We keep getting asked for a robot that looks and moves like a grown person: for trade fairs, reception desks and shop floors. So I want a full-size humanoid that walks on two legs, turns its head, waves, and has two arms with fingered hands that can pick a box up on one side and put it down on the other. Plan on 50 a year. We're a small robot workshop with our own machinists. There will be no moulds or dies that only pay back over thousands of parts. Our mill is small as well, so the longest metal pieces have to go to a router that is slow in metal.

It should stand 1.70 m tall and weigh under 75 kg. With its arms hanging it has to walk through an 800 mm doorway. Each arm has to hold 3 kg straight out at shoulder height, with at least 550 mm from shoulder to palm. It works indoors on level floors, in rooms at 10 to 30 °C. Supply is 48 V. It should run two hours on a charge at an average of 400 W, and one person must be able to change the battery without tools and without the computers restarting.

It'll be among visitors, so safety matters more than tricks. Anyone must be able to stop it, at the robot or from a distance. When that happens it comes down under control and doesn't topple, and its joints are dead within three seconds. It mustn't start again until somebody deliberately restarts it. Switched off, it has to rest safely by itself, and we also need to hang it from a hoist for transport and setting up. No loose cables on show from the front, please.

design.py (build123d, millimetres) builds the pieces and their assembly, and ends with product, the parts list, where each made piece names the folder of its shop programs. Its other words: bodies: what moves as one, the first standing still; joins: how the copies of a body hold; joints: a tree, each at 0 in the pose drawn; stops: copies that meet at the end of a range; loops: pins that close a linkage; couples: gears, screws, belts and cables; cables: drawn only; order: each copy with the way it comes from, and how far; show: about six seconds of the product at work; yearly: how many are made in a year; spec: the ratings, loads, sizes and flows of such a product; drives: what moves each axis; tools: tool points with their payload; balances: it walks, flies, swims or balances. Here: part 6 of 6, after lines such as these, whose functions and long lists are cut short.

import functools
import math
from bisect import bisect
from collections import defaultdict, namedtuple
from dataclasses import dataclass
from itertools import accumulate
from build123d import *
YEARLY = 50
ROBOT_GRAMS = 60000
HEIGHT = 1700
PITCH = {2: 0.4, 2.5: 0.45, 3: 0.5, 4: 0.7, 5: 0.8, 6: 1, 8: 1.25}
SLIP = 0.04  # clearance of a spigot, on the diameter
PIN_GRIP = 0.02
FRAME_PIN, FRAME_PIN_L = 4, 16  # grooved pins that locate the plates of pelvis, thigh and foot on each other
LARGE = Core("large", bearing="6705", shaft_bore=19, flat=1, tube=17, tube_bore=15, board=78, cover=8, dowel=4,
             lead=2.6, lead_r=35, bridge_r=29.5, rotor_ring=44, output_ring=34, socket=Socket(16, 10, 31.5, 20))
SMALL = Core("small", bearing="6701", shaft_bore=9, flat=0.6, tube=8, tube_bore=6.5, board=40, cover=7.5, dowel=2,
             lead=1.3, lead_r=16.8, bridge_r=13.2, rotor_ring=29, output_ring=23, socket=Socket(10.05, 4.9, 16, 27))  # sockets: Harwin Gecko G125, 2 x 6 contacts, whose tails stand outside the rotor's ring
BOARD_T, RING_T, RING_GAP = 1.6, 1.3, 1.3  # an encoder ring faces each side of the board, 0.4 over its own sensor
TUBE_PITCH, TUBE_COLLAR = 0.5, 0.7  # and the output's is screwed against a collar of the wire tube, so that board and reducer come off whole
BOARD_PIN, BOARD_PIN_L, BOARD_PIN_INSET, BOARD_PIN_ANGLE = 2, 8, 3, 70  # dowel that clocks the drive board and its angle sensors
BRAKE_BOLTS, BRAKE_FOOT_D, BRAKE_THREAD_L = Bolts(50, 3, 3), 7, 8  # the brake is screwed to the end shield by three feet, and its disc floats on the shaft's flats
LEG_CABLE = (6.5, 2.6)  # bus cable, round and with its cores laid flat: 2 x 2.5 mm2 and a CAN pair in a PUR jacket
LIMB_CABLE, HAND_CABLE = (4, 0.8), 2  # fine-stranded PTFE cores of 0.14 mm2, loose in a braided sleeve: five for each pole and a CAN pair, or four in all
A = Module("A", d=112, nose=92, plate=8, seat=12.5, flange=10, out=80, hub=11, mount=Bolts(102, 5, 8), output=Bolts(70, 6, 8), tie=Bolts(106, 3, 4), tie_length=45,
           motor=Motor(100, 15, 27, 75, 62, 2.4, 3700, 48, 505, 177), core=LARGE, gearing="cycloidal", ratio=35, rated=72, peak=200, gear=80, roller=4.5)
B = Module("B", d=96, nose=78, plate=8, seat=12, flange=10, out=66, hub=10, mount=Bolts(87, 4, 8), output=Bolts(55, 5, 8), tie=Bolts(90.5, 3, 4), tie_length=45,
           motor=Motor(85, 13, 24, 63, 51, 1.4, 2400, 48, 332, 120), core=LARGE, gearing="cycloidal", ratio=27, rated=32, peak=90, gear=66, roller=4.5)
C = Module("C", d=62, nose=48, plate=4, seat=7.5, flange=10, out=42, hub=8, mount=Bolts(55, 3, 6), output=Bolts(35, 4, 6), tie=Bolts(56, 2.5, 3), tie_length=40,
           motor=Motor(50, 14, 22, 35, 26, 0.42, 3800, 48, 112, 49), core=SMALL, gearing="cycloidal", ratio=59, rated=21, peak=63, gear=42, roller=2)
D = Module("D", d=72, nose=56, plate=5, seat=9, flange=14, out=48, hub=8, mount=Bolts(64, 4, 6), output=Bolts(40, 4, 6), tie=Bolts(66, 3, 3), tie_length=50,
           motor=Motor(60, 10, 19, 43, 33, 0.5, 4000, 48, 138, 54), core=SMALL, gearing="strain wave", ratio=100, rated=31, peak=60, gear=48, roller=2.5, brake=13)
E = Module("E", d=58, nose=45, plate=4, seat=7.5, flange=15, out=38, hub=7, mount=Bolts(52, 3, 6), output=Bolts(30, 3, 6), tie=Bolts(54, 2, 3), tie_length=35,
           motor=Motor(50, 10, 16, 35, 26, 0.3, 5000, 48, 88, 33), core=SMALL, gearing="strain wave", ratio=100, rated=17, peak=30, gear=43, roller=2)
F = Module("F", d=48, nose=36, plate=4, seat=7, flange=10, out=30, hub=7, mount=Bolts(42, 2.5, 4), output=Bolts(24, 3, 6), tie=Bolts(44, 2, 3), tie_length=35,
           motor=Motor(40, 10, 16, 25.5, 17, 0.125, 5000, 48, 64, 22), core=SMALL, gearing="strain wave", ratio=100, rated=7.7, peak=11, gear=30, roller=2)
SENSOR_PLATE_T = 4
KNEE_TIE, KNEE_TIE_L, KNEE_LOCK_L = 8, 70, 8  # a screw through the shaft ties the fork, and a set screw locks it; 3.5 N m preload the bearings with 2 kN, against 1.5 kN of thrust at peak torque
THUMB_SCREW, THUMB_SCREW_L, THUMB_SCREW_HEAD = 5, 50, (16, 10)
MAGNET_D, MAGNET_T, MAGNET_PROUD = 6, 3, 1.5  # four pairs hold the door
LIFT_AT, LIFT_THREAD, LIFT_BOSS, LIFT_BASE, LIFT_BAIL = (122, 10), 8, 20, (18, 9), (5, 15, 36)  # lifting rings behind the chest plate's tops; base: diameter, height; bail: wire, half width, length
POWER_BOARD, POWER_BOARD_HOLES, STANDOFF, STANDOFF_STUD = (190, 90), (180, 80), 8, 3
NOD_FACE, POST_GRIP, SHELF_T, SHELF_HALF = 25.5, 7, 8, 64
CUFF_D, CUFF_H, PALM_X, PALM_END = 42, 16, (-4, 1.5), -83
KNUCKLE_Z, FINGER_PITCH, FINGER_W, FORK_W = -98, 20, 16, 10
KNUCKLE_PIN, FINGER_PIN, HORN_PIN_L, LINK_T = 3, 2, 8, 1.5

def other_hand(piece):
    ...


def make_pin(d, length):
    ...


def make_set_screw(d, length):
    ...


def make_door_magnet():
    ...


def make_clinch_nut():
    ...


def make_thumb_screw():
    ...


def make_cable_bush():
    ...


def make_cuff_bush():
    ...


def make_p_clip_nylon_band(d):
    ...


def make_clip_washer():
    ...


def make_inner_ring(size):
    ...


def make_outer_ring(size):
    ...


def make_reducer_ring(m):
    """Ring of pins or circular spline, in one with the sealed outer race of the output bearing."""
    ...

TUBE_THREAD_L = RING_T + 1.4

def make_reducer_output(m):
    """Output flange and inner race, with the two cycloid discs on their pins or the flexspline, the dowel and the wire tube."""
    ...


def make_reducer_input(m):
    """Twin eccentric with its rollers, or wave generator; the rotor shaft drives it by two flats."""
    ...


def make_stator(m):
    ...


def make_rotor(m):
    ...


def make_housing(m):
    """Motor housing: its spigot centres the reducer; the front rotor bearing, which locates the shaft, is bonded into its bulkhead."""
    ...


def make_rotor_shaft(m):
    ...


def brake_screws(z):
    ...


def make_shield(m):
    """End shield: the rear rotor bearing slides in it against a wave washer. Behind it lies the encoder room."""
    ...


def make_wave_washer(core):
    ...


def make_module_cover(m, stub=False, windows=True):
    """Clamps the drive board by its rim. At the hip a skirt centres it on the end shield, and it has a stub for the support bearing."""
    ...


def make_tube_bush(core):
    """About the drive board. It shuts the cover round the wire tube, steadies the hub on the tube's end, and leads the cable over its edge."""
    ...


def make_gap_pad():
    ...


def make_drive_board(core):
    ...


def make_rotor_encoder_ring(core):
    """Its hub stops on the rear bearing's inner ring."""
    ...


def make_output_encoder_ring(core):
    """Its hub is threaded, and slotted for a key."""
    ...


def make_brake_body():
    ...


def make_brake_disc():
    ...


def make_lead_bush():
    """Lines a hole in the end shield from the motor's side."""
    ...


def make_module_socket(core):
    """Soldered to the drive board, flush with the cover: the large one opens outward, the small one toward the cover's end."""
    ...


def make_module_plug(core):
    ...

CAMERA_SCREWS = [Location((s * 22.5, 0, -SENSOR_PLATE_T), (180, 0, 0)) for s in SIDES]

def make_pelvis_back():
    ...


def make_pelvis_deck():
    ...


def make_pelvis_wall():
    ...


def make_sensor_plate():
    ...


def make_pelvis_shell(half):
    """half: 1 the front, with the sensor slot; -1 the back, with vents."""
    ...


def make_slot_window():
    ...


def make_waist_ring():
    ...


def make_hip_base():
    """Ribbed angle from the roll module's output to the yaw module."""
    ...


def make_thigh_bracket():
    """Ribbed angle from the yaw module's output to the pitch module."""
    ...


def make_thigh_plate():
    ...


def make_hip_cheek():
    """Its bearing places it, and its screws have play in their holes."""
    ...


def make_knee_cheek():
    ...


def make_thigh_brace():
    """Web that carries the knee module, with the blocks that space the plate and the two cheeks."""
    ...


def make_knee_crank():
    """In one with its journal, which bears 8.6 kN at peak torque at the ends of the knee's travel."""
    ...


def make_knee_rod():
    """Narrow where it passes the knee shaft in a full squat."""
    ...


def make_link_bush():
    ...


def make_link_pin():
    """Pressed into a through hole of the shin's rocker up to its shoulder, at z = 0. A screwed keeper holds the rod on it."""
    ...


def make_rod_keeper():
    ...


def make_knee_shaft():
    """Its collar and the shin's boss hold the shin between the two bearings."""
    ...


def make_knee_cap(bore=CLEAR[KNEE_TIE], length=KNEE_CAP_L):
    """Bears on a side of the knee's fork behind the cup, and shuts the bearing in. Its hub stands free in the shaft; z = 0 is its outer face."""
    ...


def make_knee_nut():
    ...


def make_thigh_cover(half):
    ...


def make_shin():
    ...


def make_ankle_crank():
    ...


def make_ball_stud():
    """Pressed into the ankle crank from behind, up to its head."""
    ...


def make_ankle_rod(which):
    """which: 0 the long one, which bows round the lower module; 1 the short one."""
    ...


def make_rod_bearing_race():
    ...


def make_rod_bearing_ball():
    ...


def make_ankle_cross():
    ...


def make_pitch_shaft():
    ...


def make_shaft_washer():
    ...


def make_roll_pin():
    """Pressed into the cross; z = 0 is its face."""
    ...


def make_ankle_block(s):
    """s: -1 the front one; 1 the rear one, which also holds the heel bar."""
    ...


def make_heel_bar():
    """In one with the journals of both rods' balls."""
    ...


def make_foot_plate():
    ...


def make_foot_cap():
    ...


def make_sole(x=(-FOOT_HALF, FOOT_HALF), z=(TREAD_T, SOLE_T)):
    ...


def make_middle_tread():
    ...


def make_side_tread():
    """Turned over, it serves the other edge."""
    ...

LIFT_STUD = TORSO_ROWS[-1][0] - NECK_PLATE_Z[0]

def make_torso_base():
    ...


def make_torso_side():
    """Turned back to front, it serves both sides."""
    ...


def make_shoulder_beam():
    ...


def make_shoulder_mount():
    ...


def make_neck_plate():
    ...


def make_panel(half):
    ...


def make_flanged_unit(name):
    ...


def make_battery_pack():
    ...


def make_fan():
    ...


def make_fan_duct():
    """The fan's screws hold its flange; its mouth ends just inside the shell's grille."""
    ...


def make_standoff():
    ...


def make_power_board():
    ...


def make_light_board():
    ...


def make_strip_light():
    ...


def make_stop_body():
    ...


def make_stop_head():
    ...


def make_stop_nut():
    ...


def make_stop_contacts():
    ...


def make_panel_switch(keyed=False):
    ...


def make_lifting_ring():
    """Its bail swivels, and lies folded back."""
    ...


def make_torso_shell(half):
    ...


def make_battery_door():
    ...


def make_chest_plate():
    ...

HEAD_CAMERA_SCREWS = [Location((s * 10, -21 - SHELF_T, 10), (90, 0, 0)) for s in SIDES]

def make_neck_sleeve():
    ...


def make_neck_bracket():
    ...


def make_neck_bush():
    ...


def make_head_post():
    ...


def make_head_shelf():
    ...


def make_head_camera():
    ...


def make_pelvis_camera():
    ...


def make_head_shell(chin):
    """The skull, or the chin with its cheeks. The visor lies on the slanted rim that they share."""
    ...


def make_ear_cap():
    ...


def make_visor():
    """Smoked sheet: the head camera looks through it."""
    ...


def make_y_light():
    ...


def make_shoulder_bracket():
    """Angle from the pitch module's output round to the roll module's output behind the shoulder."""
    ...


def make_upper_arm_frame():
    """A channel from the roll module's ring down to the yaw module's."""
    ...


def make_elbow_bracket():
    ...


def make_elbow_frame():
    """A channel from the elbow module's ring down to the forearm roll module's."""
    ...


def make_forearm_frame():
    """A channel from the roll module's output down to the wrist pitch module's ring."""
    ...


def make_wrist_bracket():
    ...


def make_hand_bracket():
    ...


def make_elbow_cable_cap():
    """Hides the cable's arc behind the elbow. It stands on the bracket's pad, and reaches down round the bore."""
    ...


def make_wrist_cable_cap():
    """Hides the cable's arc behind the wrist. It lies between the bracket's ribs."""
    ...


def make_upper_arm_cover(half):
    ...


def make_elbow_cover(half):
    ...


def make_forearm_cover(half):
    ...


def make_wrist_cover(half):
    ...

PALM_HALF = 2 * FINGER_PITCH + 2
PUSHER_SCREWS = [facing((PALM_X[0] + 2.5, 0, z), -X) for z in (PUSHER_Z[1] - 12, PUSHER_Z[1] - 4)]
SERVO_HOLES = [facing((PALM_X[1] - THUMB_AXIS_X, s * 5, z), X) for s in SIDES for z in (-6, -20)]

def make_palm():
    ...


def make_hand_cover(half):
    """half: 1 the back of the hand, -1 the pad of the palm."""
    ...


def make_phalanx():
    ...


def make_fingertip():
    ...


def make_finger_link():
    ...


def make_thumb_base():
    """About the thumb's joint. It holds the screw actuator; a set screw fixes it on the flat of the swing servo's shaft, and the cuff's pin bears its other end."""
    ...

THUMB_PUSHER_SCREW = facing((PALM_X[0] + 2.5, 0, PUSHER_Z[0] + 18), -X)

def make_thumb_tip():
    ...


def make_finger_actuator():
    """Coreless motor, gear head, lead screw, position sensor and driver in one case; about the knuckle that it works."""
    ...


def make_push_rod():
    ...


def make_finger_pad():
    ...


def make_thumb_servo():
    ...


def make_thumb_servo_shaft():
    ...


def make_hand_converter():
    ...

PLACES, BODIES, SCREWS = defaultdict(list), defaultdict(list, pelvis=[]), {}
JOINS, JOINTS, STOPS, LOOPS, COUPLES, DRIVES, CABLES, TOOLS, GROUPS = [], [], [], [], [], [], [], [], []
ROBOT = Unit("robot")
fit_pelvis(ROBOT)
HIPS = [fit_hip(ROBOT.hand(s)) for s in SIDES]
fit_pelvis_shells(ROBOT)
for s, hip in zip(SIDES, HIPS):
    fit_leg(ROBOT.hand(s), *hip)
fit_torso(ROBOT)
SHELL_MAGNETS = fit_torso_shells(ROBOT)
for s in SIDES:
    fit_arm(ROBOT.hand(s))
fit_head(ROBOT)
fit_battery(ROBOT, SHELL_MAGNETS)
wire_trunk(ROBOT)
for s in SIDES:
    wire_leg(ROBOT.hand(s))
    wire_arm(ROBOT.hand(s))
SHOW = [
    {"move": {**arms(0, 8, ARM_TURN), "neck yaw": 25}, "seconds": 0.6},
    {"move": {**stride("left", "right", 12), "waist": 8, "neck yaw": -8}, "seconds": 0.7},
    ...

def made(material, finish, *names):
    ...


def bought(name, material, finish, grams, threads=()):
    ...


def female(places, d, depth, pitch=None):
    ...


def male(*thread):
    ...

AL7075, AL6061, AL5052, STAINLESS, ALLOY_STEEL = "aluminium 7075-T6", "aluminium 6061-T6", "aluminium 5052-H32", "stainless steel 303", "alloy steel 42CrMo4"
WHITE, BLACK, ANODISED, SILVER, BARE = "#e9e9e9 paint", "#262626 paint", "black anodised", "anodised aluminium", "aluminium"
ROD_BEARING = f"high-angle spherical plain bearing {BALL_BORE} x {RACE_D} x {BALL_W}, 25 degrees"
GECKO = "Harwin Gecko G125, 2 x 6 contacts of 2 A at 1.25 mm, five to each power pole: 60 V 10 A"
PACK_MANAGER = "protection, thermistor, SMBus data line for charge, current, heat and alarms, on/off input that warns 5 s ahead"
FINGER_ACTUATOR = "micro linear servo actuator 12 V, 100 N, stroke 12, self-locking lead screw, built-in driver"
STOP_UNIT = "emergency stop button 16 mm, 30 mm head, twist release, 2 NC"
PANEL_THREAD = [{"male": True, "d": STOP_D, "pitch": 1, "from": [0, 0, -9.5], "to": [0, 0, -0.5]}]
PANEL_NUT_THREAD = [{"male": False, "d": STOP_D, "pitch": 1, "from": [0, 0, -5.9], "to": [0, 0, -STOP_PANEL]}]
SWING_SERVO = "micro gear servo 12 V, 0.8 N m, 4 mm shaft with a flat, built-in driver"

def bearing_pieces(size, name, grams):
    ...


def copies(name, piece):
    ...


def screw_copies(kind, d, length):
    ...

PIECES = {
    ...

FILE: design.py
    **made("FR4", "green", "Large drive board", "Small drive board"),
    **made("acetal (POM)", "black plastic", "Large tube bush", "Small tube bush"),
    "Large rotor encoder ring": bought("two-track nonius magnet ring 25 x 44 x 1.3, on a steel hub", "bonded ferrite on steel", "dark grey", 9),
    "Small rotor encoder ring": bought("two-track nonius magnet ring 12 x 29 x 1.3, on a steel hub", "bonded ferrite on steel", "dark grey", 4.8),
    **{f"{core.name.capitalize()} output encoder ring": bought(f"two-track nonius magnet ring {core.output_ring} x {RING_T}, on a steel hub M{core.tube} x {TUBE_PITCH}", "bonded ferrite on steel", "dark grey", grams,
                                                               female([Pos(0, 0, TUBE_THREAD_L)], core.tube, TUBE_THREAD_L, TUBE_PITCH)) for core, grams in ((LARGE, 5.8), (SMALL, 3))},
    "Large wave washer": bought("wave washer for bearings 29 x 31.7, 1.5 high free, 40 N at 0.6", "spring steel", "bright steel", 0.3),
    "Small wave washer": bought("wave washer for bearings 15 x 17.7, 1.2 high free, 20 N at 0.6", "spring steel", "bright steel", 0.1),
    "Gap pad": bought("soft thermal pad 14 x 5.5 x 4.5, 6 W/mK, tacky, drawn squeezed", "silicone", "grey rubber", 1),
    "Lead bush": bought("flanged nylon grommet bush 3 x 3.8 x 2.5", "PA6", "white plastic", 0.02),
    "Module socket": bought(f"keyed upright board socket with latches, {GECKO}", "PA6", "black plastic", 0.5),
    "Bus plug": bought(f"keyed plug with crimp contacts for 0.14 mm2, {GECKO}", "PA6", "black plastic", 0.4),
    "Terminator": bought(f"keyed blind plug with 120 ohm across its bus poles, {GECKO}", "PA6", "black plastic", 0.4),
    "Large module socket": bought("keyed board socket, right-angle, 2 power blades and 2 bus poles, 60 V 30 A, 60 A peak", "PA6", "#d8b020 plastic", 1.6),
    "Large bus plug": bought("keyed latching plug, crimp contacts, 2 power blades and 2 bus poles, 60 V 30 A, 60 A peak", "PA6", "black plastic", 2.5),
    "Large terminator": bought("keyed latching blind plug with 120 ohm across its bus poles, large", "PA6", "black plastic", 1.6),
    "Brake body": bought("spring-applied brake 0.6 N m, 48 V 5 W, 60 x 9.5", "steel", "zinc steel", 130, female(brake_screws(D.shield_top), BRAKE_BOLTS.thread, BRAKE_THREAD_L)),
    "Brake disc": bought("spring-applied brake 0.6 N m, 48 V 5 W, 60 x 9.5", "steel", "dark grey", 18),
    **bearing_pieces("6805", "BEARING 6805", 22),
    **bearing_pieces("6901", "full-complement ball bearing 6901-2RS, 12 x 24 x 6", 12),
    **bearing_pieces("32905", "sealed tapered roller bearing 32905, 25 x 42 x 12, 21 kN static", 65),
    **made(AL7075, ANODISED, "Hip module cover", "Pelvis back", "Pelvis deck", "Pelvis wall", "Hip base", "*thigh bracket", "Ankle cross", "Front ankle block", "Rear ankle block", "Foot plate",
           "*shoulder bracket", "*elbow bracket", "*wrist bracket", "Hand bracket", "*palm", "Neck bracket"),
    **made(AL7075, WHITE, "*thigh plate", "*hip cheek", "*knee cheek", "*shin", "Ankle crank", "*thumb base"),
    **made(AL7075, SILVER, "*thigh brace", "Long ankle rod", "Short ankle rod", "Upper arm frame", "*elbow frame", "Forearm frame"),
    **made(AL7075, "hard anodised aluminium", "*knee crank"),
    **made(AL6061, SILVER, "Torso base", "Torso side", "Shoulder beam", "Shoulder mount", "Neck plate", "Head post", "Head shelf"),
    **made(AL6061, WHITE, "Waist ring"),
    **made(AL5052, BARE, "Sensor plate", "Front panel", "Rear panel"),
    **made(STAINLESS, "stainless steel", "Knee shaft", "Knee cap", "Knee nut", "Pitch shaft", "Roll pin"),
    **made(ALLOY_STEEL, "blackened steel", "Link pin", "Heel bar", "Ball stud"),
    **made("wear steel 450 HB", "blackened steel", "Knee rod"),
    **made("stainless steel 304", "stainless steel", "Finger link", "Rod keeper"),
    **made("PA12", WHITE, "Pelvis front shell", "Pelvis rear shell", "*front thigh cover", "*rear thigh cover", "*front upper arm cover", "*rear upper arm cover", "*front elbow cover", "*rear elbow cover",
           "Front forearm cover", "Rear forearm cover", "*front wrist cover", "*rear wrist cover", "*elbow cable cap", "Wrist cable cap"),
    **made("PA12", "#f6f6f6 paint", "Chest plate"),
    **made("PA12", "white plastic", "Phalanx", "Fingertip", "Thumb tip", "*palm pad"),
    **made("PA12", "black plastic", "Fan duct"),
    **made("PA12", BLACK, "Torso front shell", "Torso back shell", "Battery door", "Neck sleeve", "Skull", "Ear cap", "Foot cap", "*hand back"),
    **made("PA12", "#77726c paint", "Chin"),
    **made("PC", "#0c0c0e plastic", "Visor"),
    **made("PETG", "#f08a30 plastic", "Y light", "Strip light"),
    **made("acrylic", "#242424 plastic", "Slot window"),
    **made("rubber NR", "#7a4a22 rubber", "Sole", "Middle tread", "Side tread"),
    **made("FR4", "green", "Power board", "Light board"),
    "Link bush": bought("wrapped bush 14 x 16 x 6, PTFE-lined", "bronze", "bronze", 2),
    "Rod bearing race": bought(ROD_BEARING, "bearing steel", "ground steel", 8),
    "Rod bearing ball": bought(ROD_BEARING, "bearing steel", "chrome", 18),
    "Shaft washer": bought("large washer ISO 7093 M5, 5.3 x 15 x 1.2", "steel", "zinc steel", 1.5),
    "Door magnet": {"bought": f"MAGNET {MAGNET_D}x{MAGNET_T}"},
    "Clinch nut": {"bought": f"CLINCH M{THUMB_SCREW}"},
    "Thumb screw": bought(f"captive knurled thumb screw M{THUMB_SCREW} x {THUMB_SCREW_L}", "stainless steel", "stainless steel", 22, male([Pos(0, 0, 12 - THUMB_SCREW_L)], THUMB_SCREW, 12)),
    "Cable bush": bought("rubber strain-relief grommet 4 x 7 x 7", "rubber", "black rubber", 0.2),
    "Cuff bush": bought("rubber strain-relief grommet 2 x 5.5 x 7", "rubber", "black rubber", 0.15),
    "Neck bush": bought("nylon grommet bush 10 x 12 x 4", "PA6", "black plastic", 0.15),
    "Finger pad": bought("self-adhesive silicone pad 12 x 9 x 1", "silicone", "white rubber", 0.12),
    "Set screw M3x6": {"bought": "ISO4026 M3x6"},
    "Set screw M8x8": {"bought": "ISO4026 M8x8"},
    "Lifting ring": bought("folding swivel lifting ring M8, 200 kg", "alloy steel", "blackened steel", 35, [{"male": True, "d": LIFT_THREAD, "pitch": PITCH[LIFT_THREAD], "from": [0, 0, 0], "to": [0, 0, -LIFT_STUD]}]),
    "Cable clip": {**bought("nylon P-clip 4 mm, 10 wide, M4, black", "pa6", "black plastic", 0.55), "flexible": True},
    "Hip cable clip": {**bought("nylon P-clip 6.5 mm, 10 wide, M4, black", "pa6", "black plastic", 0.7), "flexible": True},
    "Clip washer": {"bought": "ISO7089 M4"},
    "Battery pack": bought(f"lithium-ion battery pack 48 V 20 Ah with handle, 40 A fuse, {PACK_MANAGER}", "ABS", "dark grey plastic", 5200),  # 52 cells 21700: 2.2 hours at 400 W
    "Pack socket": bought("keyed blind-mate battery socket 60 V 60 A, with data, on/off and pack-present poles", "PA6", "black plastic", 25),
    "Bridge pack": bought(f"lithium-ion battery pack 36 V 4 Ah, 30 A fuse, {PACK_MANAGER}, charge contact closed from 0 to 45 C", "ABS", "#2a5090 plastic", 950),
    "Motion computer": bought("embedded computer 12 V 35 W, with CAN and EtherCAT gateway and radio stop receiver", "aluminium", "dark grey paint", 750),
    "AI computer": bought("AI computer 24 V 40 W, with heat sink", "aluminium", BARE, 620),
    "Converter 24 V": bought("DC-DC converter 48 V to 24 V 5 A", "aluminium", BARE, 290),
    "Converter 12 V": bought("DC-DC converter 48 V to 12 V 10 A", "aluminium", BARE, 290),
    "Hand converter": bought("potted DC-DC converter 48 V to 12 V 2 A, 18 x 13 x 6", "epoxy", "black plastic", 4),
    "Contactor": bought("DC contactor 60 V 100 A, coil 12 V 5.5 W, with precharge and mirror contact", "PA6", "black plastic", 140),
    "Safety relay": bought("two-channel safety relay 12 V 2 W, with monitored start, one instant contact and two that open after 2 s", "PA6", "#d8b020 plastic", 150),
    "Brake resistor": bought("aluminium-clad brake resistor 3.3 ohm, 100 W steady, 5 kJ pulse, with thermal cut-out 120 C", "aluminium", BARE, 130),
    "Ankle fuse": bought("flanged holder with mini blade fuse 10 A 58 V", "PA6", "black plastic", 7),
    "Main switch": bought("key switch 16 mm, 2 poles, 60 V 1 A, key withdrawn both on and off", "stainless steel", "stainless steel", 20, PANEL_THREAD),
    "Start button": bought("momentary push button 16 mm, green, 1 NO, 24 V 1 A", "aluminium", "#1f9a48 paint", 12, PANEL_THREAD),
    "Switch nut": bought("fixing ring M16 x 1", "pa6", "grey plastic", 0.5, PANEL_NUT_THREAD),
    "Loudspeaker": bought("boxed loudspeaker 4 ohm 5 W", "ABS", "black plastic", 45),
    "Inertial unit": bought("inertial measurement unit, 9 axes, 5 V", "aluminium", "#b03020 paint", 25),
    "Microphone array": bought("four-microphone array, USB 5 V on a 5 x 3 mm wire plug", "ABS", "black plastic", 15),
    "Pelvis camera": bought("stereo depth camera 90 x 25 x 25, USB 5 V", "aluminium", "dark grey paint", 72, female([p * Pos(0, 0, -SENSOR_PLATE_T) for p in CAMERA_SCREWS], 3, 6)),
    "Head camera": bought("stereo depth camera 42 x 42 x 23, USB 5 V on a 5 x 3 mm wire plug", "aluminium", "dark grey paint", 60, female([p * Pos(0, 0, -SHELF_T) for p in HEAD_CAMERA_SCREWS], 3, 6)),
    "Fan": bought("axial fan 60 x 60 x 15, 12 V 2 W, 28 m3/h", "PBT", "black plastic", 35),
    "Standoff": bought("hexagon standoff M3 x 8, male and female", "brass", "nickel", 1.5, [*female([Location()], 3, 6), {"male": True, "d": 3, "pitch": PITCH[3], "from": [0, 0, -STANDOFF], "to": [0, 0, -STANDOFF - STANDOFF_STUD]}]),
    "Stop body": bought(STOP_UNIT, "pa6", "black plastic", 5, PANEL_THREAD),
    "Stop head": bought(STOP_UNIT, "pa6", "red plastic", 6),
    "Stop nut": bought(STOP_UNIT, "pa6", "grey plastic", 1.5, PANEL_NUT_THREAD),
    "Stop contacts": bought(STOP_UNIT, "pa6", "grey plastic", 5),
    "Finger actuator": bought(FINGER_ACTUATOR, "aluminium", BARE, 18, female([p * Pos(0, 0, -3) for p in (*PUSHER_SCREWS, THUMB_PUSHER_SCREW)], 2, 4.5)),
    "Push rod": bought(FINGER_ACTUATOR, "stainless steel", "stainless steel", 3),
    "Thumb servo": bought(SWING_SERVO, "aluminium", "black paint", 16, female([p * Pos(0, 0, PALM_X[0] - PALM_X[1]) for p in SERVO_HOLES], 2, 4.5)),
    "Thumb servo shaft": bought(SWING_SERVO, "steel", "bright steel", 2),
    "Knuckle shaft": bought("ground stainless shaft 3 x 84", "stainless steel", "stainless steel", 4.6),
    "Anchor shaft": bought("ground stainless shaft 2 x 84", "stainless steel", "stainless steel", 2),
    **{f"Grooved pin {d}x{length}": bought(f"grooved pin {d} x {length}, ISO 8740", "stainless steel", "stainless steel", grams) for d, length, grams in ((BOARD_PIN, BOARD_PIN_L, 0.2), (FRAME_PIN, FRAME_PIN_L, 1.6))},
    **{f"Dowel pin {size}": {"bought": f"ISO2338 {size}", "finish": "stainless steel"} for size in ("2x8", "2x16", "3x16")},
}

if __name__ == "__main__":
    assembly = Compound(children=[
        *copies("Pelvis deck", make_pelvis_deck()),  # Pelvis deck
        *copies("Housing B", make_housing(B)),  # Housing B
        *copies("Bearing 6705 inner ring", make_inner_ring("6705")),  # Bearing 6705 inner ring
        *copies("Bearing 6705 outer ring", make_outer_ring("6705")),  # Bearing 6705 outer ring
        *copies("Stator B", make_stator(B)),  # Stator B
        *copies("Rotor shaft B", make_rotor_shaft(B)),  # Rotor shaft B
        *copies("Rotor B", make_rotor(B)),  # Rotor B
        *copies("End shield B", make_shield(B)),  # End shield B
        *copies("Lead bush", make_lead_bush()),  # Lead bush
        *copies("Grooved pin 2x8", make_pin(BOARD_PIN + PIN_GRIP, BOARD_PIN_L)),  # Grooved pin 2x8
        *copies("Large wave washer", make_wave_washer(LARGE)),  # Large wave washer
        *copies("Large rotor encoder ring", make_rotor_encoder_ring(LARGE)),  # Large rotor encoder ring
        *copies("Reducer ring B", make_reducer_ring(B)),  # Reducer ring B
        *copies("Reducer output B", make_reducer_output(B)),  # Reducer output B
        *copies("Reducer input B", make_reducer_input(B)),  # Reducer input B
        *copies("Large drive board", make_drive_board(LARGE)),  # Large drive board
        *copies("Large module socket", make_module_socket(LARGE)),  # Large module socket
        *copies("Large output encoder ring", make_output_encoder_ring(LARGE)),  # Large output encoder ring
        *copies("Module cover B", make_module_cover(B)),  # Module cover B
        *copies("Large tube bush", make_tube_bush(LARGE)),  # Large tube bush
        *copies("Gap pad", make_gap_pad()),  # Gap pad
        *copies("Large bus plug", make_module_plug(LARGE)),  # Large bus plug
        *copies("Large terminator", make_module_plug(LARGE)),  # Large terminator
        *copies("Pelvis back", make_pelvis_back()),  # Pelvis back
        *copies("Grooved pin 4x16", make_pin(FRAME_PIN + PIN_GRIP, FRAME_PIN_L)),  # Grooved pin 4x16
        *copies("Pelvis wall", make_pelvis_wall()),  # Pelvis wall
        *copies("Sensor plate", make_sensor_plate()),  # Sensor plate
        *copies("Pelvis camera", make_pelvis_camera()),  # Pelvis camera
        *copies("Inertial unit", make_flanged_unit("Inertial unit")),  # Inertial unit
        *copies("Housing A", make_housing(A)),  # Housing A
        *copies("Stator A", make_stator(A)),  # Stator A
        *copies("Rotor shaft A", make_rotor_shaft(A)),  # Rotor shaft A
        *copies("Rotor A", make_rotor(A)),  # Rotor A
        *copies("End shield A", make_shield(A)),  # End shield A
        *copies("Reducer ring A", make_reducer_ring(A)),  # Reducer ring A
        *copies("Reducer output A", make_reducer_output(A)),  # Reducer output A
        *copies("Reducer input A", make_reducer_input(A)),  # Reducer input A
        *copies("Module cover A", make_module_cover(A)),  # Module cover A
        *copies("Hip base", make_hip_base()),  # Hip base
        *copies("Left thigh bracket", make_thigh_bracket()),  # Left thigh bracket
        *copies("Hip module cover", make_module_cover(A, stub=True)),  # Hip module cover
        *copies("Bearing 6805 inner ring", make_inner_ring("6805")),  # Bearing 6805 inner ring
        *copies("Bearing 6805 outer ring", make_outer_ring("6805")),  # Bearing 6805 outer ring
        *copies("Right thigh bracket", other_hand(make_thigh_bracket())),  # Right thigh bracket
        *copies("Pelvis front shell", make_pelvis_shell(1)),  # Pelvis front shell
        *copies("Slot window", make_slot_window()),  # Slot window
        *copies("Pelvis rear shell", make_pelvis_shell(-1)),  # Pelvis rear shell
        *copies("Left shin", make_shin()),  # Left shin
        *copies("Knee shaft", make_knee_shaft()),  # Knee shaft
        *copies("Cable clip", make_p_clip_nylon_band(LIMB_CABLE[0])),  # Cable clip
        *copies("Hip cable clip", make_p_clip_nylon_band(LEG_CABLE[0])),  # Hip cable clip
        *copies("Clip washer", make_clip_washer()),  # Clip washer
        *copies("Ankle cross", make_ankle_cross()),  # Ankle cross
        *copies("Pitch shaft", make_pitch_shaft()),  # Pitch shaft
        *copies("Bearing 6901 inner ring", make_inner_ring("6901")),  # Bearing 6901 inner ring
        *copies("Bearing 6901 outer ring", make_outer_ring("6901")),  # Bearing 6901 outer ring
        *copies("Shaft washer", make_shaft_washer()),  # Shaft washer
        *copies("Roll pin", make_roll_pin()),  # Roll pin
        *copies("Front ankle block", make_ankle_block(-1)),  # Front ankle block
        *copies("Rear ankle block", make_ankle_block(1)),  # Rear ankle block
        *copies("Heel bar", make_heel_bar()),  # Heel bar
        *copies("Foot plate", make_foot_plate()),  # Foot plate
        *copies("Foot cap", make_foot_cap()),  # Foot cap
        *copies("Sole", make_sole()),  # Sole
        *copies("Middle tread", make_middle_tread()),  # Middle tread
        *copies("Side tread", make_side_tread()),  # Side tread
        *copies("Housing C", make_housing(C)),  # Housing C
        *copies("Bearing 6701 inner ring", make_inner_ring("6701")),  # Bearing 6701 inner ring
        *copies("Bearing 6701 outer ring", make_outer_ring("6701")),  # Bearing 6701 outer ring
        *copies("Stator C", make_stator(C)),  # Stator C
        *copies("Rotor shaft C", make_rotor_shaft(C)),  # Rotor shaft C
        *copies("Rotor C", make_rotor(C)),  # Rotor C
        *copies("End shield C", make_shield(C)),  # End shield C
        *copies("Small wave washer", make_wave_washer(SMALL)),  # Small wave washer
        *copies("Small rotor encoder ring", make_rotor_encoder_ring(SMALL)),  # Small rotor encoder ring
        *copies("Reducer ring C", make_reducer_ring(C)),  # Reducer ring C
        *copies("Reducer output C", make_reducer_output(C)),  # Reducer output C
        *copies("Reducer input C", make_reducer_input(C)),  # Reducer input C
        *copies("Small drive board", make_drive_board(SMALL)),  # Small drive board
        *copies("Module socket", make_module_socket(SMALL)),  # Module socket

        *copies("Small output encoder ring", make_output_encoder_ring(SMALL)),  # Small output encoder ring
        *copies("Module cover C", make_module_cover(C)),  # Module cover C
        *copies("Small tube bush", make_tube_bush(SMALL)),  # Small tube bush
        *copies("Bus plug", make_module_plug(SMALL)),  # Bus plug
        *copies("Ankle crank", make_ankle_crank()),  # Ankle crank
        *copies("Ball stud", make_ball_stud()),  # Ball stud
        *copies("Terminator", make_module_plug(SMALL)),  # Terminator
        *copies("Long ankle rod", make_ankle_rod(0)),  # Long ankle rod
        *copies("Rod bearing race", make_rod_bearing_race()),  # Rod bearing race
        *copies("Rod bearing ball", make_rod_bearing_ball()),  # Rod bearing ball
        *copies("Short ankle rod", make_ankle_rod(1)),  # Short ankle rod
        *copies("Left thigh brace", make_thigh_brace()),  # Left thigh brace
        *copies("Ankle fuse", make_flanged_unit("Ankle fuse")),  # Ankle fuse
        *copies("Left knee crank", make_knee_crank()),  # Left knee crank
        *copies("Left knee cheek", make_knee_cheek()),  # Left knee cheek
        *copies("Bearing 32905 inner ring", make_inner_ring("32905")),  # Bearing 32905 inner ring
        *copies("Bearing 32905 outer ring", make_outer_ring("32905")),  # Bearing 32905 outer ring
        *copies("Knee rod", make_knee_rod()),  # Knee rod
        *copies("Link bush", make_link_bush()),  # Link bush
        *copies("Link pin", make_link_pin()),  # Link pin
        *copies("Rod keeper", make_rod_keeper()),  # Rod keeper
        *copies("Left hip cheek", make_hip_cheek()),  # Left hip cheek
        *copies("Left thigh plate", make_thigh_plate()),  # Left thigh plate
        *copies("Knee cap", make_knee_cap()),  # Knee cap
        *copies("Knee nut", make_knee_nut()),  # Knee nut
        *copies("Set screw M8x8", make_set_screw(KNEE_TIE, KNEE_LOCK_L)),  # Set screw M8x8
        *copies("Left front thigh cover", make_thigh_cover(1)),  # Left front thigh cover
        *copies("Left rear thigh cover", make_thigh_cover(-1)),  # Left rear thigh cover
        *copies("Right shin", other_hand(make_shin())),  # Right shin
        *copies("Right thigh brace", other_hand(make_thigh_brace())),  # Right thigh brace
        *copies("Right knee crank", other_hand(make_knee_crank())),  # Right knee crank
        *copies("Right knee cheek", other_hand(make_knee_cheek())),  # Right knee cheek
        *copies("Right hip cheek", other_hand(make_hip_cheek())),  # Right hip cheek
        *copies("Right thigh plate", other_hand(make_thigh_plate())),  # Right thigh plate
        *copies("Right front thigh cover", other_hand(make_thigh_cover(1))),  # Right front thigh cover
        *copies("Right rear thigh cover", other_hand(make_thigh_cover(-1))),  # Right rear thigh cover
        *copies("Torso base", make_torso_base()),  # Torso base
        *copies("Torso side", make_torso_side()),  # Torso side
        *copies("Fan", make_fan()),  # Fan
        *copies("Fan duct", make_fan_duct()),  # Fan duct
        *copies("Waist ring", make_waist_ring()),  # Waist ring
        *copies("Shoulder beam", make_shoulder_beam()),  # Shoulder beam
        *copies("Loudspeaker", make_flanged_unit("Loudspeaker")),  # Loudspeaker
        *copies("Brake resistor", make_flanged_unit("Brake resistor")),  # Brake resistor
        *copies("Shoulder mount", make_shoulder_mount()),  # Shoulder mount
        *copies("Housing D", make_housing(D)),  # Housing D
        *copies("Stator D", make_stator(D)),  # Stator D
        *copies("Rotor shaft D", make_rotor_shaft(D)),  # Rotor shaft D
        *copies("Rotor D", make_rotor(D)),  # Rotor D
        *copies("Brake body", make_brake_body()),  # Brake body
        *copies("Brake disc", make_brake_disc()),  # Brake disc
        *copies("End shield D", make_shield(D)),  # End shield D
        *copies("Reducer ring D", make_reducer_ring(D)),  # Reducer ring D
        *copies("Reducer output D", make_reducer_output(D)),  # Reducer output D
        *copies("Reducer input D", make_reducer_input(D)),  # Reducer input D
        *copies("Module cover D", make_module_cover(D)),  # Module cover D
        *copies("Neck plate", make_neck_plate()),  # Neck plate
        *copies("Housing F", make_housing(F)),  # Housing F
        *copies("Stator F", make_stator(F)),  # Stator F
        *copies("Rotor shaft F", make_rotor_shaft(F)),  # Rotor shaft F
        *copies("Rotor F", make_rotor(F)),  # Rotor F
        *copies("End shield F", make_shield(F)),  # End shield F
        *copies("Reducer ring F", make_reducer_ring(F)),  # Reducer ring F
        *copies("Reducer output F", make_reducer_output(F)),  # Reducer output F
        *copies("Reducer input F", make_reducer_input(F)),  # Reducer input F
        *copies("Module cover F", make_module_cover(F)),  # Module cover F
        *copies("Front panel", make_panel(1)),  # Front panel
        *copies("Motion computer", make_flanged_unit("Motion computer")),  # Motion computer
        *copies("Bridge pack", make_flanged_unit("Bridge pack")),  # Bridge pack
        *copies("Contactor", make_flanged_unit("Contactor")),  # Contactor
        *copies("Pack socket", make_flanged_unit("Pack socket")),  # Pack socket
        *copies("Safety relay", make_flanged_unit("Safety relay")),  # Safety relay
        *copies("Standoff", make_standoff()),  # Standoff
        *copies("Power board", make_power_board()),  # Power board
        *copies("Rear panel", make_panel(-1)),  # Rear panel
        *copies("AI computer", make_flanged_unit("AI computer")),  # AI computer
        *copies("Converter 24 V", make_flanged_unit("Converter 24 V")),  # Converter 24 V
        *copies("Converter 12 V", make_flanged_unit("Converter 12 V")),  # Converter 12 V
        *copies("Neck sleeve", make_neck_sleeve()),  # Neck sleeve
        *copies("Torso front shell", make_torso_shell(1)),  # Torso front shell
        *copies("Strip light", make_strip_light()),  # Strip light
        *copies("Light board", make_light_board()),  # Light board
        *copies("Chest plate", make_chest_plate()),  # Chest plate
        *copies("Torso back shell", make_torso_shell(-1)),  # Torso back shell
        *copies("Door magnet", make_door_magnet()),  # Door magnet
        *copies("Clinch nut", make_clinch_nut()),  # Clinch nut
        *copies("Thumb screw", make_thumb_screw()),  # Thumb screw
        *copies("Stop body", make_stop_body()),  # Stop body
        *copies("Stop head", make_stop_head()),  # Stop head
        *copies("Stop nut", make_stop_nut()),  # Stop nut
        *copies("Stop contacts", make_stop_contacts()),  # Stop contacts
        *copies("Main switch", make_panel_switch(keyed=True)),  # Main switch
        *copies("Switch nut", make_stop_nut()),  # Switch nut
        *copies("Start button", make_panel_switch()),  # Start button
        *copies("Lifting ring", make_lifting_ring()),  # Lifting ring
        *copies("Left shoulder bracket", make_shoulder_bracket()),  # Left shoulder bracket
        *copies("Cable bush", make_cable_bush()),  # Cable bush
        *copies("Cuff bush", make_cuff_bush()),  # Cuff bush
        *copies("Upper arm frame", make_upper_arm_frame()),  # Upper arm frame
        *copies("Housing E", make_housing(E)),  # Housing E
        *copies("Stator E", make_stator(E)),  # Stator E
        *copies("Rotor shaft E", make_rotor_shaft(E)),  # Rotor shaft E
        *copies("Rotor E", make_rotor(E)),  # Rotor E
        *copies("End shield E", make_shield(E)),  # End shield E
        *copies("Reducer ring E", make_reducer_ring(E)),  # Reducer ring E
        *copies("Reducer output E", make_reducer_output(E)),  # Reducer output E
        *copies("Reducer input E", make_reducer_input(E)),  # Reducer input E
        *copies("Module cover E", make_module_cover(E)),  # Module cover E
        *copies("Left front upper arm cover", make_upper_arm_cover(1)),  # Left front upper arm cover
        *copies("Left rear upper arm cover", make_upper_arm_cover(-1)),  # Left rear upper arm cover
        *copies("Left elbow bracket", make_elbow_bracket()),  # Left elbow bracket
        *copies("Left elbow frame", make_elbow_frame()),  # Left elbow frame
        *copies("Left front elbow cover", make_elbow_cover(1)),  # Left front elbow cover
        *copies("Left rear elbow cover", make_elbow_cover(-1)),  # Left rear elbow cover
        *copies("Forearm frame", make_forearm_frame()),  # Forearm frame
        *copies("Front forearm cover", make_forearm_cover(1)),  # Front forearm cover
        *copies("Rear forearm cover", make_forearm_cover(-1)),  # Rear forearm cover
        *copies("Left wrist bracket", make_wrist_bracket()),  # Left wrist bracket
        *copies("Left palm", make_palm()),  # Left palm
        *copies("Hand converter", make_hand_converter()),  # Hand converter
        *copies("Fingertip", make_fingertip()),  # Fingertip
        *copies("Finger link", make_finger_link()),  # Finger link
        *copies("Dowel pin 2x8", make_pin(FINGER_PIN, HORN_PIN_L)),  # Dowel pin 2x8
        *copies("Phalanx", make_phalanx()),  # Phalanx
        *copies("Dowel pin 2x16", make_pin(FINGER_PIN, FINGER_W)),  # Dowel pin 2x16
        *copies("Finger pad", make_finger_pad()),  # Finger pad
        *copies("Knuckle shaft", make_pin(KNUCKLE_PIN - SLIP, 2 * PALM_HALF)),  # Knuckle shaft
        *copies("Anchor shaft", make_pin(FINGER_PIN - SLIP, 2 * PALM_HALF)),  # Anchor shaft
        *copies("Finger actuator", make_finger_actuator()),  # Finger actuator
        *copies("Push rod", make_push_rod()),  # Push rod
        *copies("Left thumb base", make_thumb_base()),  # Left thumb base
        *copies("Thumb tip", make_thumb_tip()),  # Thumb tip
        *copies("Dowel pin 3x16", make_pin(KNUCKLE_PIN, FINGER_W)),  # Dowel pin 3x16
        *copies("Thumb servo", make_thumb_servo()),  # Thumb servo
        *copies("Thumb servo shaft", make_thumb_servo_shaft()),  # Thumb servo shaft
        *copies("Set screw M3x6", make_set_screw(3, 6)),  # Set screw M3x6
        *copies("Hand bracket", make_hand_bracket()),  # Hand bracket
        *copies("Left hand back", make_hand_cover(1)),  # Left hand back
        *copies("Left palm pad", make_hand_cover(-1)),  # Left palm pad
        *copies("Left front wrist cover", make_wrist_cover(1)),  # Left front wrist cover
        *copies("Left rear wrist cover", make_wrist_cover(-1)),  # Left rear wrist cover
        *copies("Left elbow cable cap", make_elbow_cable_cap()),  # Left elbow cable cap
        *copies("Wrist cable cap", make_wrist_cable_cap()),  # Wrist cable cap
        *copies("Right shoulder bracket", other_hand(make_shoulder_bracket())),  # Right shoulder bracket
        *copies("Right front upper arm cover", other_hand(make_upper_arm_cover(1))),  # Right front upper arm cover
        *copies("Right rear upper arm cover", other_hand(make_upper_arm_cover(-1))),  # Right rear upper arm cover
        *copies("Right elbow bracket", other_hand(make_elbow_bracket())),  # Right elbow bracket
        *copies("Right elbow frame", other_hand(make_elbow_frame())),  # Right elbow frame
        *copies("Right front elbow cover", other_hand(make_elbow_cover(1))),  # Right front elbow cover
        *copies("Right rear elbow cover", other_hand(make_elbow_cover(-1))),  # Right rear elbow cover
        *copies("Right wrist bracket", other_hand(make_wrist_bracket())),  # Right wrist bracket
        *copies("Right palm", other_hand(make_palm())),  # Right palm
        *copies("Right thumb base", other_hand(make_thumb_base())),  # Right thumb base
        *copies("Right hand back", other_hand(make_hand_cover(1))),  # Right hand back
        *copies("Right palm pad", other_hand(make_hand_cover(-1))),  # Right palm pad
        *copies("Right front wrist cover", other_hand(make_wrist_cover(1))),  # Right front wrist cover
        *copies("Right rear wrist cover", other_hand(make_wrist_cover(-1))),  # Right rear wrist cover
        *copies("Right elbow cable cap", other_hand(make_elbow_cable_cap())),  # Right elbow cable cap
        *copies("Neck bracket", make_neck_bracket()),  # Neck bracket
        *copies("Neck bush", make_neck_bush()),  # Neck bush
        *copies("Head shelf", make_head_shelf()),  # Head shelf
        *copies("Head post", make_head_post()),  # Head post
        *copies("Head camera", make_head_camera()),  # Head camera
        *copies("Microphone array", make_flanged_unit("Microphone array")),  # Microphone array
        *copies("Skull", make_head_shell(chin=False)),  # Skull
        *copies("Chin", make_head_shell(chin=True)),  # Chin
        *copies("Ear cap", make_ear_cap()),  # Ear cap
        *copies("Visor", make_visor()),  # Visor
        *copies("Y light", make_y_light()),  # Y light
        *copies("Battery pack", make_battery_pack()),  # Battery pack
        *copies("Battery door", make_battery_door()),  # Battery door
        *screw_copies("Button", 2.5, 8),  # Button screw M2.5x8
        *screw_copies("Button", 3, 6),  # Button screw M3x6
        *screw_copies("Button", 3, 8),  # Button screw M3x8
        *screw_copies("Button", 3, 12),  # Button screw M3x12
        *screw_copies("Button", 3, 14),  # Button screw M3x14
        *screw_copies("Button", 4, 8),  # Button screw M4x8
        *screw_copies("Button", 4, 10),  # Button screw M4x10
        *screw_copies("Button", 4, 12),  # Button screw M4x12
        *screw_copies("Button", 4, 16),  # Button screw M4x16
        *screw_copies("Button", 4, 25),  # Button screw M4x25
        *screw_copies("Button", 5, 10),  # Button screw M5x10
        *screw_copies("Button", 5, 16),  # Button screw M5x16
        *screw_copies("Cap", 2, 6),  # Cap screw M2x6
        *screw_copies("Cap", 2, 8),  # Cap screw M2x8
        *screw_copies("Cap", 2, 35),  # Cap screw M2x35
        *screw_copies("Cap", 2.5, 40),  # Cap screw M2.5x40
        *screw_copies("Cap", 3, 45),  # Cap screw M3x45
        *screw_copies("Cap", 3, 50),  # Cap screw M3x50
        *screw_copies("Cap", 4, 16),  # Cap screw M4x16
        *screw_copies("Cap", 4, 30),  # Cap screw M4x30
        *screw_copies("Cap", 5, 16),  # Cap screw M5x16
        *screw_copies("Cap", 5, 20),  # Cap screw M5x20
        *screw_copies("Countersunk", 3, 6),  # Countersunk screw M3x6
        *screw_copies("Countersunk", 3, 10),  # Countersunk screw M3x10
        *screw_copies("Countersunk", 3, 12),  # Countersunk screw M3x12
        *screw_copies("Countersunk", 4, 12),  # Countersunk screw M4x12
        *screw_copies("Countersunk", 4, 14),  # Countersunk screw M4x14
        *screw_copies("Countersunk", 4, 16),  # Countersunk screw M4x16
        *screw_copies("Countersunk", 4, 20),  # Countersunk screw M4x20
        *screw_copies("Countersunk", 5, 16),  # Countersunk screw M5x16
        *screw_copies("Countersunk", 6, 16),  # Countersunk screw M6x16
        *screw_copies("Countersunk", 6, 20),  # Countersunk screw M6x20
        *screw_copies("Countersunk", 8, 70),  # Countersunk screw M8x70
        *screw_copies("Tapping", 2.2, 6.5),  # Tapping screw 2.2x6.5
        *screw_copies("Tapping", 2.9, 13),  # Tapping screw 2.9x13
        *screw_copies("Tapping", 2.9, 16),  # Tapping screw 2.9x16
    ])

product = {
    "name": "Full-size bipedal humanoid robot",
    "yearly": YEARLY,
    "pieces": {**PIECES, **SCREWS},
    "bodies": BODIES,
    "joins": JOINS,
    "joints": JOINTS,
    "stops": STOPS,
    "loops": LOOPS,
    "couples": COUPLES,
    "drives": DRIVES,
    "tools": TOOLS,
    "balances": True,  # it stands only under control: the legs have no brakes, so before the power goes it squats onto the stops of hips, knees and ankles, or hangs by its two lifting rings
    # Supply rails
    #   48 V, 60 A for 2 s, 30 A steady: battery pack -> power board -> contactor -> fuses: each leg 30 A, with 10 A again for its ankles; each arm and the waist 10 A; neck 3 A -> all 29 modules
    #   36 V, 15 A: bridge pack, through an ideal diode while the battery pack is changed; the power board charges it with 0.5 A up to 41 V while its charge contact is closed, which puts a change's 0.37 Ah back in an hour
    #   24 V, 5 A and 12 V, 10 A: converters ahead of the contactor, each on its fuse -> AI computer; motion computer
    #   12 V, 3.5 A: step-down on the power board -> by one fuse safety relay and contactor coil (0.63 A), by another fans and lights (0.42 A)
    #   12 V, 2 A: converter in each palm, on the arm's bus -> six hand drives, 0.3 A each
    #   5 V, 3 A: the computers' USB ports -> cameras, microphones, inertial unit
    #   The main switch is a key switch. It opens the on/off input of both packs: they tell the motion computer to squat, and 5 s later nothing outside them is live
    # Drivers and inputs
    #   Modules A and B: large drive board, 20 A a phase and 55 A for 2 s; C to F: small drive board, 5 A and 12 A, with the brake's output (48 V, 0.1 A). Each board reads its module's two encoder rings
    #   Peak torque is for low speeds: the motion computer holds each branch under its fuse's current, 1.4 kW for a leg
    #   A bus cable (48 V and one of the motion computer's six CAN channels) runs from the power board down each branch, with 120 ohms there and at its far end: a terminator, or the thumb servo's own
    #   Finger actuators and thumb servos have their own drivers; fans and lights have their plugs on the power board; the AI computer drives the loudspeaker
    #   Each pack's data line gives the motion computer its charge, current, heat and alarms: it squats before a protection trips, and asks for a change of packs only with the bridge pack full
    #   Above 56.5 V the power board's chopper puts the brake resistor across the bus, also with the contactor open. The resistor has a 7.5 A fuse, and a thermal cut-out in the stop circuit; the motion computer reads the chopper's volts
    #   Two stop buttons in series and the radio stop each open both channels of the safety relay: it tells the motion computer to squat, and 2 s later drops the contactor, which cuts the drives. Only the start button brings them back
    "cables": CABLES,
    "order": GROUPS + ROBOT.steps,
    "show": SHOW,
    "spec": {"size": [None, None, HEIGHT], "grams": ROBOT_GRAMS, "volts": 48, "watts": 400, "run_hours": 2},
}
